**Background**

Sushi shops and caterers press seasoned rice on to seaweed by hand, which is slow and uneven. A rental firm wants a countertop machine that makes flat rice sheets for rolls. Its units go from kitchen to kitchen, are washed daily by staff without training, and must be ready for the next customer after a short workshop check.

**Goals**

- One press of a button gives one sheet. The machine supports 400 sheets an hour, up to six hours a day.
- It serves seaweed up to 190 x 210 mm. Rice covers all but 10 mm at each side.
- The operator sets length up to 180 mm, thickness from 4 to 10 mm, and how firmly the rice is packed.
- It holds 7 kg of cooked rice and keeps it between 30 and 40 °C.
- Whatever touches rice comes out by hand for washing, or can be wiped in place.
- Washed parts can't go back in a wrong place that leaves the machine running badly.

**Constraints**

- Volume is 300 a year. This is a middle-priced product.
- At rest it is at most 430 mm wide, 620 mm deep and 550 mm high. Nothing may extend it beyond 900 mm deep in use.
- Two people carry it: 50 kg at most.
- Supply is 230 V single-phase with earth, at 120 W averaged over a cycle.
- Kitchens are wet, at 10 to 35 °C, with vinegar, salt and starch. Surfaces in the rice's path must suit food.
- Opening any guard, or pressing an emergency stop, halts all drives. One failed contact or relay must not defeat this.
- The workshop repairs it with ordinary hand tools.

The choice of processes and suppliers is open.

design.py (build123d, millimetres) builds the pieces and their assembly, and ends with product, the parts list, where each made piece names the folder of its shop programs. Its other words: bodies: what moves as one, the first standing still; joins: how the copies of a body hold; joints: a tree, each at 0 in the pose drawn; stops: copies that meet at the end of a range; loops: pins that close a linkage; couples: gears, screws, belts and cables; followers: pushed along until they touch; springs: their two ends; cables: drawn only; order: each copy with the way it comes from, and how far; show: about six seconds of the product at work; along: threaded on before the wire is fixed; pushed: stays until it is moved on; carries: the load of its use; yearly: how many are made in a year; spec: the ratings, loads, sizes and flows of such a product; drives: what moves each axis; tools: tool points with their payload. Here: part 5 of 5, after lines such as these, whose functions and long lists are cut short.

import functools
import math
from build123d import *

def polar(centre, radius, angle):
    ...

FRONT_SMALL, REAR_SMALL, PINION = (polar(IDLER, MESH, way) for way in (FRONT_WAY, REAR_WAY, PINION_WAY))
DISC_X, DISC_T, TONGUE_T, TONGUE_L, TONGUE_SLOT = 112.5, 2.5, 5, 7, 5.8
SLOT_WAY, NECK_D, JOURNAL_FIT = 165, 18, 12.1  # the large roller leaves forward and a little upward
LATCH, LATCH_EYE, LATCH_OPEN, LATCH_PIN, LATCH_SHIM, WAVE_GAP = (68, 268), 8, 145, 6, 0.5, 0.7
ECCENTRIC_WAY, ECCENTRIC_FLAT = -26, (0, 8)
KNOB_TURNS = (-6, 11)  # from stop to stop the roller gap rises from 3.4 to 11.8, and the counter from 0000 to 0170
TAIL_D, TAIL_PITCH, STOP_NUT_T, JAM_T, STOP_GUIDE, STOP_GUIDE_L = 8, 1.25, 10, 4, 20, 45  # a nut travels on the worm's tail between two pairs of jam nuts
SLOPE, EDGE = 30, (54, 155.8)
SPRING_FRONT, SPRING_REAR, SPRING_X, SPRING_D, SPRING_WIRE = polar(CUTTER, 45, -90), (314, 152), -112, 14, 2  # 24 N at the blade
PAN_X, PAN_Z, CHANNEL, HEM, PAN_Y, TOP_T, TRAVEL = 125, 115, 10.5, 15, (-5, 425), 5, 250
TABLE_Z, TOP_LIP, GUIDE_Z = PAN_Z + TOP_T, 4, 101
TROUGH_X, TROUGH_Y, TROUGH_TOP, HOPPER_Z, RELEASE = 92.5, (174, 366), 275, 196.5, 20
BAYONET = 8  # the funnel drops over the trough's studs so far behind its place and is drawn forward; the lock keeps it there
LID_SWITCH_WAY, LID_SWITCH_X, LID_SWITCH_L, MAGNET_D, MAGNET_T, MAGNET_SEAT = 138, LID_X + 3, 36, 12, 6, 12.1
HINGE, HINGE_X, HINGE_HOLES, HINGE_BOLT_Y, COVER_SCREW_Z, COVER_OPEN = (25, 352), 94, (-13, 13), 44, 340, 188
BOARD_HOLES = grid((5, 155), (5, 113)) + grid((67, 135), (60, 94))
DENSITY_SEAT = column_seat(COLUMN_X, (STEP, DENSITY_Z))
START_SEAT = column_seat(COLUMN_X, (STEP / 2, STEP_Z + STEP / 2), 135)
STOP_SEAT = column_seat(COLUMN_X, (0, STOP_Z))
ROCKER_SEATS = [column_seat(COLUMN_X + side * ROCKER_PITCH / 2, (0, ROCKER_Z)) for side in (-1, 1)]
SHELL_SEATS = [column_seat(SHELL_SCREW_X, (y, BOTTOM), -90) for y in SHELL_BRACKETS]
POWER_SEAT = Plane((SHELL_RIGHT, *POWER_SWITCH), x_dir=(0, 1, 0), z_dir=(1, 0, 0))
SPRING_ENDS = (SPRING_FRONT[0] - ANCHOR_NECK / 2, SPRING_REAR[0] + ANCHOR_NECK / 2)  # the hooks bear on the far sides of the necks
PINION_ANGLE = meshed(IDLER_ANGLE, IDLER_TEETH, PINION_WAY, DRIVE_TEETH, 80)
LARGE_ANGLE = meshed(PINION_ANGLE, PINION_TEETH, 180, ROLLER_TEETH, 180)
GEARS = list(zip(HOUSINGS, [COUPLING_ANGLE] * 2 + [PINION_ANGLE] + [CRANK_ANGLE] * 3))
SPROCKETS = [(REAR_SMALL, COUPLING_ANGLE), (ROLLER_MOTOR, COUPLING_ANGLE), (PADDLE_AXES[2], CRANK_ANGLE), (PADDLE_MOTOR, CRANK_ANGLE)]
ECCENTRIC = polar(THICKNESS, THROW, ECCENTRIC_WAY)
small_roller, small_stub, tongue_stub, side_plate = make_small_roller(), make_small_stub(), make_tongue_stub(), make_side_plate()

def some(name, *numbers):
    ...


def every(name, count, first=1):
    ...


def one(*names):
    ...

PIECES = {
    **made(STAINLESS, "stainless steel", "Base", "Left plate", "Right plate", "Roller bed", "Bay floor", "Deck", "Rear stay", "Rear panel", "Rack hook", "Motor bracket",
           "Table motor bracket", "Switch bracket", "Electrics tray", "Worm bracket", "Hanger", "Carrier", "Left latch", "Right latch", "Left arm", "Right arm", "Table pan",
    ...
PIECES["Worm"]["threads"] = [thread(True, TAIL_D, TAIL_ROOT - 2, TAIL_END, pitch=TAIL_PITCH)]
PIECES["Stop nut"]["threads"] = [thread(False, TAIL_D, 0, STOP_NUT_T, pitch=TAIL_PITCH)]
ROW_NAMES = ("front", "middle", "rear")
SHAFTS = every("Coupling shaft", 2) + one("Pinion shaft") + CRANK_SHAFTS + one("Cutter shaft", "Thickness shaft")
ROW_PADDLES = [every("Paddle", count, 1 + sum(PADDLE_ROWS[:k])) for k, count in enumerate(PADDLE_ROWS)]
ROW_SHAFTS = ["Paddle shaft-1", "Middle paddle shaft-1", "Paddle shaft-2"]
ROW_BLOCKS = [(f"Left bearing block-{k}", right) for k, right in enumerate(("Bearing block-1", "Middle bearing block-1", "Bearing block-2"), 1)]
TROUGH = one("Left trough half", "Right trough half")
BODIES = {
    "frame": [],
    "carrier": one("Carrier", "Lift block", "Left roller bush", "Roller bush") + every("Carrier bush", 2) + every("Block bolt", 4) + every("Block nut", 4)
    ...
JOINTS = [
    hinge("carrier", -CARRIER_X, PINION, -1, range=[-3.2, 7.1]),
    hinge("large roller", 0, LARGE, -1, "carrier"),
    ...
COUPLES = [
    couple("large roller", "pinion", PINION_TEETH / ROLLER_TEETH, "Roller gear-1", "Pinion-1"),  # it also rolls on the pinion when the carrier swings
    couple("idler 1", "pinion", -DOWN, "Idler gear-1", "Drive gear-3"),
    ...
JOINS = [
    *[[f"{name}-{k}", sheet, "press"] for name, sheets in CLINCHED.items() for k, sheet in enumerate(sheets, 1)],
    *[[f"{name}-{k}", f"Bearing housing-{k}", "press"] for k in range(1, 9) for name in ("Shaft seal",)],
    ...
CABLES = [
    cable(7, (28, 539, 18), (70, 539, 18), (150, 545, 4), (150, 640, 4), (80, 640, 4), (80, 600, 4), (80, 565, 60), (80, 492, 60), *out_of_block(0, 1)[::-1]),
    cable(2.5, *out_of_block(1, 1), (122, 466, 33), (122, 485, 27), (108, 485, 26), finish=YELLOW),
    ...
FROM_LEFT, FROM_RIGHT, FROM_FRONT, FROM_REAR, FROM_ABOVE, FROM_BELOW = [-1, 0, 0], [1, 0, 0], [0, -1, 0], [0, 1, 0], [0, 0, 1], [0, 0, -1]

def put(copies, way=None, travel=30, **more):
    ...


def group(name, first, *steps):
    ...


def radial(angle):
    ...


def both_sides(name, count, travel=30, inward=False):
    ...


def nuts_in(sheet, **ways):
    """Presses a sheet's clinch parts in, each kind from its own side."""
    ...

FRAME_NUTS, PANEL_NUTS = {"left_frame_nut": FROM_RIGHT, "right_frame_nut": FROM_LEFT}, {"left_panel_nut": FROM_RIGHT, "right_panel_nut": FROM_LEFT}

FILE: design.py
def bearing_unit(k):
    """Built on the bench. The shaft is pressed in against a sleeve under the far inner ring, so no force passes through the balls."""
    rings = [put([f"Outer ring-{n}", f"Inner ring-{n}"], FROM_LEFT, 40) for n in (2 * k, 2 * k - 1)]
    return [group(f"housing {k}", f"Bearing housing-{k}", rings[0], put(f"Bearing spacer-{k}", FROM_LEFT), put(f"Inner spacer-{k}", FROM_LEFT), rings[1], put(f"Shaft seal-{k}", FROM_LEFT),
                  put(SHAFTS[k - 1], FROM_LEFT, 90)),
            put(f"@housing {k}", FROM_RIGHT, 180), put(every("Housing screw", 3, 3 * k - 2), FROM_RIGHT)]

def paddle_row(k):
    spacers, (left, right) = [put("Paddle spacer-1", FROM_LEFT, 60), put("Paddle spacer-2", FROM_RIGHT, 60)] * (k == 2), ROW_BLOCKS[k - 1]
    return [group(f"row {k}", ROW_SHAFTS[k - 1], *[put(p, FROM_RIGHT, 220) for p in ROW_PADDLES[k - 1]], *spacers,
                  put(f"Paddle washer-{2 * k - 1}", FROM_LEFT), put(left, FROM_LEFT), put(f"Paddle thumb screw-{k}", FROM_LEFT),
                  *[put(name, FROM_RIGHT) for name in (f"Paddle washer-{2 * k}", right, f"Paddle crank-{k}", f"Crank washer-{k}", f"Crank bolt-{k}")]), put(f"@row {k}", FROM_ABOVE, 100)]


def switch_in(k, way):
    """A position switch comes through its wall with one nut on; the second nut locks it."""
    back = [-v for v in way]
    return [group(f"switch {k}", f"Position switch-{k}", put(f"Switch nut-{2 * k}", back, 40)), put(f"@switch {k}", back, 45), put(f"Switch nut-{2 * k - 1}", way, 30)]


def small_roller(k, at):
    lift = REAR_SMALL[1] + 20 - at[1]
    path = [[-TONGUE_L, 0, 0], [0, 0, lift], [0, REAR_SMALL[0] - at[0], 0], [0, 34, 28], [0, 0, 60], [TONGUE_L, 80, 0], [0, 0, 260]]
    return [group(f"small roller {k}", f"Small roller-{k}", put(f"Small stub-{k}", FROM_LEFT, 40), put(f"Tongue stub-{k}", FROM_RIGHT, 40)),
            put(f"@small roller {k}", path=[move for move in path if any(move)])]


UP_SLOPE, OFF_SLOPE = radial(SLOPE), radial(SLOPE + 90)
DOWN_SLOPE = radial(SLOPE + 180)
ORDER = [
    group("drive side", "Right plate-1", *nuts_in("Right plate", tray_post=FROM_LEFT),
          *[step for k in range(1, 9) for step in bearing_unit(k)],
          put(every("Large grommet", 2) + every("Small grommet", 2), FROM_RIGHT), put(every("Idler stud", 3), FROM_RIGHT), put(every("Stud washer", 3), FROM_LEFT), put(every("Stud screw", 3), FROM_LEFT),
          *[put(f"Gear key-{k}", radial(angle), 5) for k, (_, angle) in enumerate(GEARS, 1)],
          *[step for k in (1, 2, 3) for step in (group(f"idler {k}", f"Idler gear-{k}", put(f"Idler bush-{k}", FROM_RIGHT)), put(f"@idler {k}", FROM_RIGHT))],
          put(every("Idler clip", 3), FROM_ABOVE, 14), put(every("Drive gear", 6), FROM_RIGHT, 50),
          *[put(f"Gear set screw-{k}", radial(angle), 12) for k, (_, angle) in enumerate(GEARS, 1)],
          put("Pinion key-1", radial(PINION_ANGLE), 5), put("Pinion-1", FROM_LEFT, 40), put("Pinion set screw-1", radial(PINION_ANGLE), 12),
          *[step for k in (1, 2, 3) for step in (group(f"drive arm {k}", f"Drive arm-{k}", put(f"Crank pin-{k}", FROM_LEFT), put(f"Crank pin screw-{k}", FROM_RIGHT)), put(f"@drive arm {k}", FROM_LEFT))],
          put(every("Shaft washer", 3), FROM_LEFT), put(every("Shaft bolt", 3), FROM_LEFT), put("Finger guard-1", FROM_LEFT), put(every("Finger guard screw", 2), FROM_LEFT),
          put("Worm wheel-1", FROM_RIGHT), put("Wheel set screw-1", radial(ECCENTRIC_WAY), 12),
          put("Eccentric-1", FROM_LEFT, 40), put("Eccentric set screw-1", radial(ECCENTRIC_WAY), 20),
          group("worm", "Worm-1", group("front worm bracket", "Worm bracket-1", put("Worm bush-1", FROM_REAR)), put("@front worm bracket", FROM_FRONT, 70),
                group("rear worm bracket", "Worm bracket-2", put("Worm bush-2", FROM_FRONT), put("Stop guide-1", FROM_REAR), put("Stop guide screw-1", FROM_FRONT)), put("@rear worm bracket", FROM_REAR, 70)),
          put("@worm", path=[[0, 0, -6], [80, 0, 0]]), put(every("Worm bracket washer", 4), FROM_RIGHT, 10), put(every("Worm bracket screw", 2), path=[[11, 0, 0], [0, -70, 0]]),
          put(every("Worm bracket screw", 2, 3), FROM_RIGHT, 10), *[put(copy, FROM_REAR, 55) for copy in every("Jam nut", 2) + one("Stop nut")],
          *[put(copy, path=[[0, 15, 0], [60, 0, 0]]) for copy in every("Jam nut", 2, 3)],
          put(one("Cutter motor", "Cutter motor shaft"), FROM_LEFT, 50), put(every("Cutter motor screw", 4), FROM_RIGHT),
          put(every("Switch bracket", 2), FROM_RIGHT), put(every("Switch bracket screw", 4), FROM_RIGHT, 50), *switch_in(1, FROM_REAR), *switch_in(2, FROM_FRONT),
          put("Cam-1", FROM_RIGHT, 40), put("Cam set screw-1", FROM_FRONT, 20),
          put("Lid rest-2", FROM_LEFT), put("Lid rest screw-2", FROM_RIGHT),
          *[step for k in (1, 2) for step in (group(f"lid switch {k}", f"Lid switch-{k}", put(f"Lid switch nut-{2 * k}", FROM_RIGHT)), put(f"@lid switch {k}", FROM_RIGHT, 40),
                                              put(f"Lid switch nut-{2 * k - 1}", FROM_LEFT))]),
    group("base", "Base-1", *nuts_in("Base", **FRAME_NUTS, base_nut=FROM_BELOW, terminal_nut=FROM_BELOW, panel_post=FROM_ABOVE), put(every("Foot", 4), FROM_BELOW), put(every("Foot nut", 4), FROM_ABOVE),
          group("table drive", "Table motor bracket-1", put(one("Table motor", "Table motor shaft"), FROM_RIGHT, 50), put(every("Table motor screw", 4), FROM_LEFT)),
          put("@table drive", FROM_ABOVE), put(every("Table bracket screw", 2), FROM_ABOVE, 80), put("Table pinion-1", FROM_LEFT), put("Table set screw-1", FROM_ABOVE),
          put(one("Terminal block", "Earth tag"), FROM_ABOVE), put("Earth washer-1", FROM_ABOVE), put(every("Terminal screw", 2) + one("Earth screw"), FROM_ABOVE)),
    put("@base"), put("@drive side", FROM_RIGHT, 200), put(every("Right frame screw", 3), FROM_RIGHT),
    group("drip cover", "Drip cover-1", *nuts_in("Drip cover", drip_cover_nut=FROM_LEFT)), put("@drip cover", path=[[0, 0, 25], [-200, 0, 0]]), put(every("Drip cover screw", 2), FROM_RIGHT),
    put("Right guide-1", FROM_LEFT), put(every("Right guide screw", 4), FROM_LEFT), put(every("Table switch", 2), FROM_RIGHT), put(every("Table switch nut", 2), FROM_RIGHT, 12),
    group("lever", "Cutter lever-1", put(one("Follower stud", "Follower roller"), FROM_LEFT), put("Follower nut-1", FROM_RIGHT)),
    put("@lever", FROM_RIGHT, 50), put("Lever pin-1", FROM_REAR),
    group("table", "Table pan-1", *nuts_in("Table pan", strip_nut=FROM_REAR, table_nut=FROM_BELOW), put("Rack-1", FROM_BELOW), put(every("Rack screw", 2), FROM_ABOVE), put("Table top-1", FROM_ABOVE),
          put(one("Centre stop") + every("Side stop", 2) + every("Guide strip", 2), FROM_ABOVE), put(every("Table screw", 8), FROM_ABOVE), put("Table strip-1", FROM_FRONT), put(every("Strip screw", 3), FROM_FRONT)),
    put("@table", FROM_LEFT, 300),
    group("bed", "Roller bed-1", *nuts_in("Roller bed", **FRAME_NUTS, stand_nut=radial(SLOPE - 90)),
          put(one("Left saddle", "Saddle"), FROM_ABOVE), put(every("Saddle screw", 4), FROM_BELOW), put("Stand plate-1", OFF_SLOPE, 10), put(every("Stand screw", 3), OFF_SLOPE)),
    put("@bed", FROM_FRONT, 200), put(every("Right frame screw", 2, 4), FROM_RIGHT),
    group("stay", "Rear stay-1", *nuts_in("Rear stay", **FRAME_NUTS, buffer_nut=FROM_REAR), put(every("Buffer", 2), FROM_FRONT)),
    put("@stay", FROM_LEFT, 300), put(every("Right frame screw", 2, 8), FROM_RIGHT),
    group("cutter", "Cross tube-1", put("Left arm-1", FROM_LEFT), put("Right arm-1", FROM_RIGHT), put("Arm bush-1", FROM_LEFT), put("Cutter bar-1", DOWN_SLOPE, 60),
          *both_sides("Arm screw", 2), *[put(every("Arm nut", 2, first), path=[[x, 0, 0], [0, *polar((0, 0), 70, SLOPE - 90)]]) for first, x in ((1, 10), (3, -10))],
          group("blade", "Blade holder-1", put("Blade-1", UP_SLOPE), put(every("Blade screw", 2), DOWN_SLOPE),
                *[put(every(f"Blade {name}", 2), UP_SLOPE) for name in ("sleeve", "washer", "nut")]),
          put("@blade", radial(SLOPE - 90), 40), put(every("Bar bolt", 2), DOWN_SLOPE)),
    put("Flange dowel-1", FROM_LEFT), put("@cutter", FROM_LEFT, 300), put(every("Flange screw", 3), FROM_LEFT), put("Spring anchor-1", FROM_RIGHT), put("Anchor screw-1", FROM_LEFT),
    group("floor", "Bay floor-1", *nuts_in("Bay floor", **PANEL_NUTS, heater_nut=FROM_BELOW), put("Heater plate-1", FROM_ABOVE), put("Heater pad-1", FROM_BELOW), put(every("Setting block", 2), FROM_ABOVE),
          put(every("Heater screw", 4), FROM_ABOVE), put(every("Setting screw", 4), FROM_BELOW)),
    put("@floor", FROM_REAR, 360), put(every("Right panel screw", 4), FROM_RIGHT),
    group("carrier", "Carrier-1", *nuts_in("Carrier", block_nut=FROM_BELOW), *both_sides("Carrier bush", 1), put("Lift block-1", FROM_ABOVE), put(every("Block bolt", 4), FROM_ABOVE),
          *both_sides("Latch stop", 1), *both_sides("Latch shim", 1), put("Left latch-1", FROM_LEFT), put("Right latch-1", FROM_RIGHT),
          *both_sides("Latch wave washer", 1), *both_sides("Latch screw", 1), *both_sides("Latch nut", 1, inward=True)),
    put("@carrier", path=[[-4.5, 0, 0], [0, -200, 0]]),
    group("deck", "Deck-1", *nuts_in("Deck", **FRAME_NUTS, deck_nut=FROM_BELOW),
          group("hanger", "Hanger-1", *nuts_in("Hanger", bracket_nut=FROM_BELOW), put("Hanger bush-1", FROM_LEFT)), put("@hanger", FROM_BELOW),
          group("sensor", "Sensor bracket-1", *nuts_in("Sensor bracket", bracket_nut=FROM_BELOW, sensor_nut=FROM_RIGHT),
                put(one("Rice sensor", "Sensor lens"), FROM_LEFT), put(every("Sensor screw", 2), FROM_LEFT)), put("@sensor", FROM_BELOW),
          put(every("Deck bolt", 4), FROM_ABOVE), put(every("Lock bracket", 2), FROM_ABOVE), put(every("Lock bolt", 4), FROM_ABOVE),
          put(one("Lock body", "Lock pin"), FROM_RIGHT, 25), put("Lock nut-1", path=[[-18, 0, 0], [0, 0, 50]])),
    put("@deck", path=[[-8, 0, 0], [0, 80, 0], [0, 0, 220]]), put(every("Right frame screw", 2, 6), FROM_RIGHT),
    group("motors", "Motor bracket-1", put(one("Roller motor", "Roller motor shaft"), FROM_LEFT, 70), put(one("Paddle motor", "Paddle motor shaft"), FROM_LEFT, 70), put(every("Motor screw", 8), FROM_RIGHT)),
    put("@motors", FROM_RIGHT, 160), put(every("Bracket bolt", 4), FROM_RIGHT),
    *[put(f"Sprocket key-{k}", radial(angle), 5) for k, (_, angle) in enumerate(SPROCKETS, 1)], put(every("Sprocket", 4), FROM_RIGHT),
    *[put(f"Sprocket set screw-{k}", radial(angle), 12) for k, (_, angle) in enumerate(SPROCKETS, 1)],
    put(one("Roller chain", "Paddle chain"), in_place="threaded"),
    put(every("Guard post", 4), FROM_RIGHT, 70), put(every("Guard post screw", 4), FROM_LEFT, 10), put("Chain guard-1", FROM_RIGHT), put(every("Guard screw", 4), FROM_RIGHT),
    group("rear panel", "Rear panel-1", *nuts_in("Rear panel", **PANEL_NUTS, hook_nut=FROM_FRONT),
          put(every("Rack hook", 2) + one("Gland"), FROM_REAR), put(every("Hook screw", 4), FROM_REAR), put(one("Gland nut", "Protector"), FROM_FRONT), put("Protector cap-1", FROM_REAR)),
    put("@rear panel", FROM_REAR, 60), put(every("Right panel screw", 4, 5), FROM_RIGHT),
    group("electrics", "Electrics tray-1", *nuts_in("Electrics tray", board_post=FROM_LEFT, capacitor_nut=FROM_LEFT), put(every("Run capacitor", 4) + one("Power supply"), FROM_RIGHT), put(every("Supply screw", 2), FROM_LEFT),
          put("Control board-1", FROM_RIGHT), put(every("Board screw", len(BOARD_HOLES)) + every("Capacitor screw", 4), FROM_RIGHT)),
    put("Speed controller-1", FROM_RIGHT), put("@electrics", FROM_RIGHT, 60), put(every("Tray screw", 4) + every("Controller screw", 2), FROM_RIGHT),
    put("Wall seal-1", FROM_RIGHT, 100),
    group("dials", "Dial plate-1", put(one("Timer", "Timer cover", "Timer dial"), FROM_FRONT, 70), put("Timer clamp-1", FROM_REAR, 70)),
    put("@dials", FROM_FRONT, 90), put("Interlock switch-1", FROM_FRONT, 60), put(every("Interlock screw", 2), FROM_LEFT),
    put(one("Counter knob", "Counter hub", "Counter face"), FROM_FRONT), put("Knob set screw-1", FROM_RIGHT),
    *[step for k, seat in enumerate(SHELL_SEATS, 1)
      for step in (group(f"shell bracket {k}", f"Shell bracket-{k}", put(f"Shell bracket nut-{k}", -seat.z_dir, 12)), put(f"@shell bracket {k}", FROM_RIGHT))],
    put(every("Shell bracket screw", 4), FROM_RIGHT),
    group("right shell", "Right shell-1", put(every("Shell post", 2), FROM_LEFT, 130), put("Density scale-1", DENSITY_SEAT.z_dir),
          put(one("Potentiometer", "Potentiometer shaft"), path=[list(DENSITY_SEAT.z_dir * -22), [-100, 0, 0]]), put("Potentiometer nut-1", DENSITY_SEAT.z_dir), put(one("Density knob", "Knob cap"), DENSITY_SEAT.z_dir),
          *[step for k, (name, seat) in enumerate((("Start", START_SEAT), ("Stop", STOP_SEAT)), 1)
            for step in (put(one(f"{name} switch", f"{name} button"), seat.z_dir, 40), put(f"Button nut-{k}", path=[list(seat.z_dir * -30), [-100, 0, 0]]))],
          *[put(one(f"{name} switch", f"{name} rocker"), seat.z_dir) for name, seat in zip(("Cutter", "Warmer", "Power"), (*ROCKER_SEATS, POWER_SEAT))]),
    put("@right shell", FROM_RIGHT, 140), put(every("Post screw", 2), FROM_LEFT, 290), put(every("Shell screw", 2), SHELL_SEATS[0].z_dir, 10),
    group("left side", "Left plate-1", *nuts_in("Left plate", guide_nut=FROM_LEFT), put(one("Left guide", "Carrier pivot", "Cutter pivot") + every("Hopper guide", 2) + ["Spring anchor-2"], FROM_RIGHT),
          put(every("Left guide screw", 4) + every("Hopper guide screw", 2), FROM_RIGHT), put(every("Pivot screw", 2) + ["Anchor screw-2"] + every("Shell catch", 2), FROM_LEFT)),
    put("@left side", FROM_LEFT, 60), put(every("Left frame screw", 9) + every("Left panel screw", 8), FROM_LEFT), put("Lid rest-1", FROM_RIGHT), put("Lid rest screw-1", FROM_LEFT),
    put("Bay seal-1", in_place="poured"), put("Cutter spring-1", path=[[0, 0, -16.5], [-40, 0, 0]]),
    group("left shell", "Left shell-1", put(every("Bonding stud", 2) + every("Ball stud", 2), FROM_RIGHT)), put("@left shell", FROM_LEFT),
    put(every("Shell nut", 2), path=[[20, 0, 0], [0, 0, 150]]),
    put("Lower panel-1", FROM_FRONT, 40), put(every("Lower panel screw", 2), FROM_BELOW),
    *small_roller(1, FRONT_SMALL), *small_roller(2, REAR_SMALL),
    put(every("Side plate", 2), path=[[0, 0, 63], [0, 100, 0], [0, 0, 320]]),
    group("large roller", "Large roller-1", put("Left roller bush-1", FROM_LEFT), put("Roller bush-1", FROM_RIGHT), put("Large stub-1", FROM_LEFT, 60), put("Gear stub-1", FROM_RIGHT, 60), put("Roller gear-1", FROM_RIGHT), put("Cross pin-1", radial(LARGE_ANGLE))),
    put("@large roller", path=[[0, *polar((0, 0), 38, SLOT_WAY)], [0, -140, 0]]),  # the latches are swung open for it
    group("hopper", TROUGH[0], put(TROUGH[1], FROM_RIGHT), *both_sides("Trough stud", 2),
          group("bottom plate", "Bottom plate-1", put(every("Bottom stud", 2), FROM_ABOVE)), put("@bottom plate", FROM_BELOW),
          put(every("Bottom thumb nut", 2), FROM_ABOVE), *[step for k in (1, 2, 3) for step in paddle_row(k)],
          group("funnel", "Funnel front-1", put("Handle-1", FROM_FRONT), put("Left funnel side-1", FROM_LEFT), put("Funnel rear-1", FROM_REAR), put("Right funnel side-1", FROM_RIGHT),
                *both_sides("Funnel stud", 3), *both_sides("Side strip", 1), *both_sides("Funnel nut", 3)),
          put("@funnel", path=[[0, BAYONET, 0], [0, 0, 60]]), *both_sides("Trough thumb nut", 2)),
    put("@hopper", path=[[0, RELEASE, 0], [0, 0, 330]], aside={"Lock pin-1": [6, 0, 0]}),
    group("front cover", "Front cover-1", *[put([f"Cover leaf-{k}", f"Deck leaf-{k}"], FROM_REAR) for k in (1, 2)], put("Interlock magnet-1", FROM_REAR),
          put(every("Cover screw", 4) + every("Magnet screw", 2), FROM_REAR), put(every("Cover washer", 6), FROM_FRONT), put(every("Cover nut", 6), FROM_FRONT)),
    put("@front cover", FROM_FRONT, 60), put(every("Hinge bolt", 4), FROM_ABOVE, 10),
    group("lid", "Lid-1", put("Magnet holder-1", radial(LID_SWITCH_WAY + 180)), put("Rear magnet holder-1", FROM_BELOW), put(every("Lid magnet", 2), FROM_RIGHT)),
    put("@lid", FROM_ABOVE, 180), put("Plug-1", FROM_REAR),
]

product = {
    "name": "Sushi rice sheet machine",
    "yearly": 300,
    "pieces": PIECES,
    "bodies": BODIES,
    "joins": JOINS,
    "joints": JOINTS,
    "stops": [
        {"joint": "hopper", "at": 0, "between": one("Bottom plate", "Setting block")}, {"joint": "hopper", "at": RELEASE, "between": one("Bottom plate", "Setting block")},
        {"joint": "table", "at": 0, "between": one("Table pan", "Buffer")},
        {"joint": "front cover", "at": 0, "between": one("Front cover", "Dial plate")}, {"joint": "front cover", "at": COVER_OPEN, "between": one("Cover nut", "Lid")},
        *[{"joint": f"{name.lower()} latch", "at": at, "between": [f"{name} latch-1", stop]} for k, name in enumerate(("Left", "Right"), 1) for at, stop in ((0, "Carrier-1"), (LATCH_OPEN, f"Latch stop-{k}"))],
        *[{"joint": "stop nut", "at": TAIL_PITCH * turns, "between": ["Stop nut-1", stop]} for turns, stop in zip(KNOB_TURNS, some("Jam nut", 3, 2))],
        {"joint": "cutter", "at": 0, "between": one("Blade", "Stand plate")},
    ],
    "loops": [{"between": ["carrier", "eccentric"], "at": [0, *ECCENTRIC], "axis": [1, 0, 0], "type": "slot", "along": [0, 1, 0]}],
    "couples": COUPLES,
    "followers": [{"joint": "cutter", "between": one("Follower roller", "Cam"), "toward": -1},
                  *[{"joint": f"{row} paddles", "between": [f"Paddle crank-{k}", f"Crank pin-{k}"], "pushed": True} for k, row in enumerate(ROW_NAMES, 1)]],
    "springs": [{"copy": "Cutter spring-1", "from": ["cutter", [SPRING_X, SPRING_ENDS[0], SPRING_FRONT[1]]], "to": ["frame", [SPRING_X, SPRING_ENDS[1], SPRING_REAR[1]]]}],
    "drives": [
        {"joint": "pinion", "by": one("Roller motor", "Roller motor shaft"), "rated": 3.8, "peak": 4, "speed": 260, "brake": True},
        {"joint": "rear crank", "by": one("Paddle motor", "Paddle motor shaft"), "rated": 4.5, "peak": 5, "speed": 216},
        {"joint": "cam", "by": one("Cutter motor", "Cutter motor shaft"), "rated": 1, "peak": 1.1, "speed": 250, "brake": True},
        {"joint": "table", "by": one("Table motor", "Table motor shaft"), "rated": 50, "peak": 55, "speed": 91, "brake": True},
    ],
    "tools": [{"on": "Table top-1", "at": [0, 150, TABLE_Z], "payload_kg": 0.3}],
    "carries": [{"on": one("Bottom plate"), "newtons": 90}],
    "cables": CABLES,
    "order": ORDER,
    "show": [
        {"move": {"start": 3.5}, "seconds": 0.2},
        {"move": {"start": 0, "cam": 180, "rear crank": 150}, "seconds": 0.75},
        {"move": {"pinion": 516, "table": 180, "rear crank": 570}, "seconds": 2, "steady": True},
        {"move": {"cam": 360}, "seconds": 0.75},
        {"move": {"table": TRAVEL, "rear crank": 720}, "seconds": 0.8, "steady": True},
        {"move": {"table": 0}, "seconds": 2.75, "steady": True},
        {"move": {"front cover": 100}, "seconds": 0.6},
    ],
    "spec": {"size": [390, 565, 500], "grams": 44000, "volts": 230, "watts": 120, "hot": {"Heater pad-1": 45}},
}
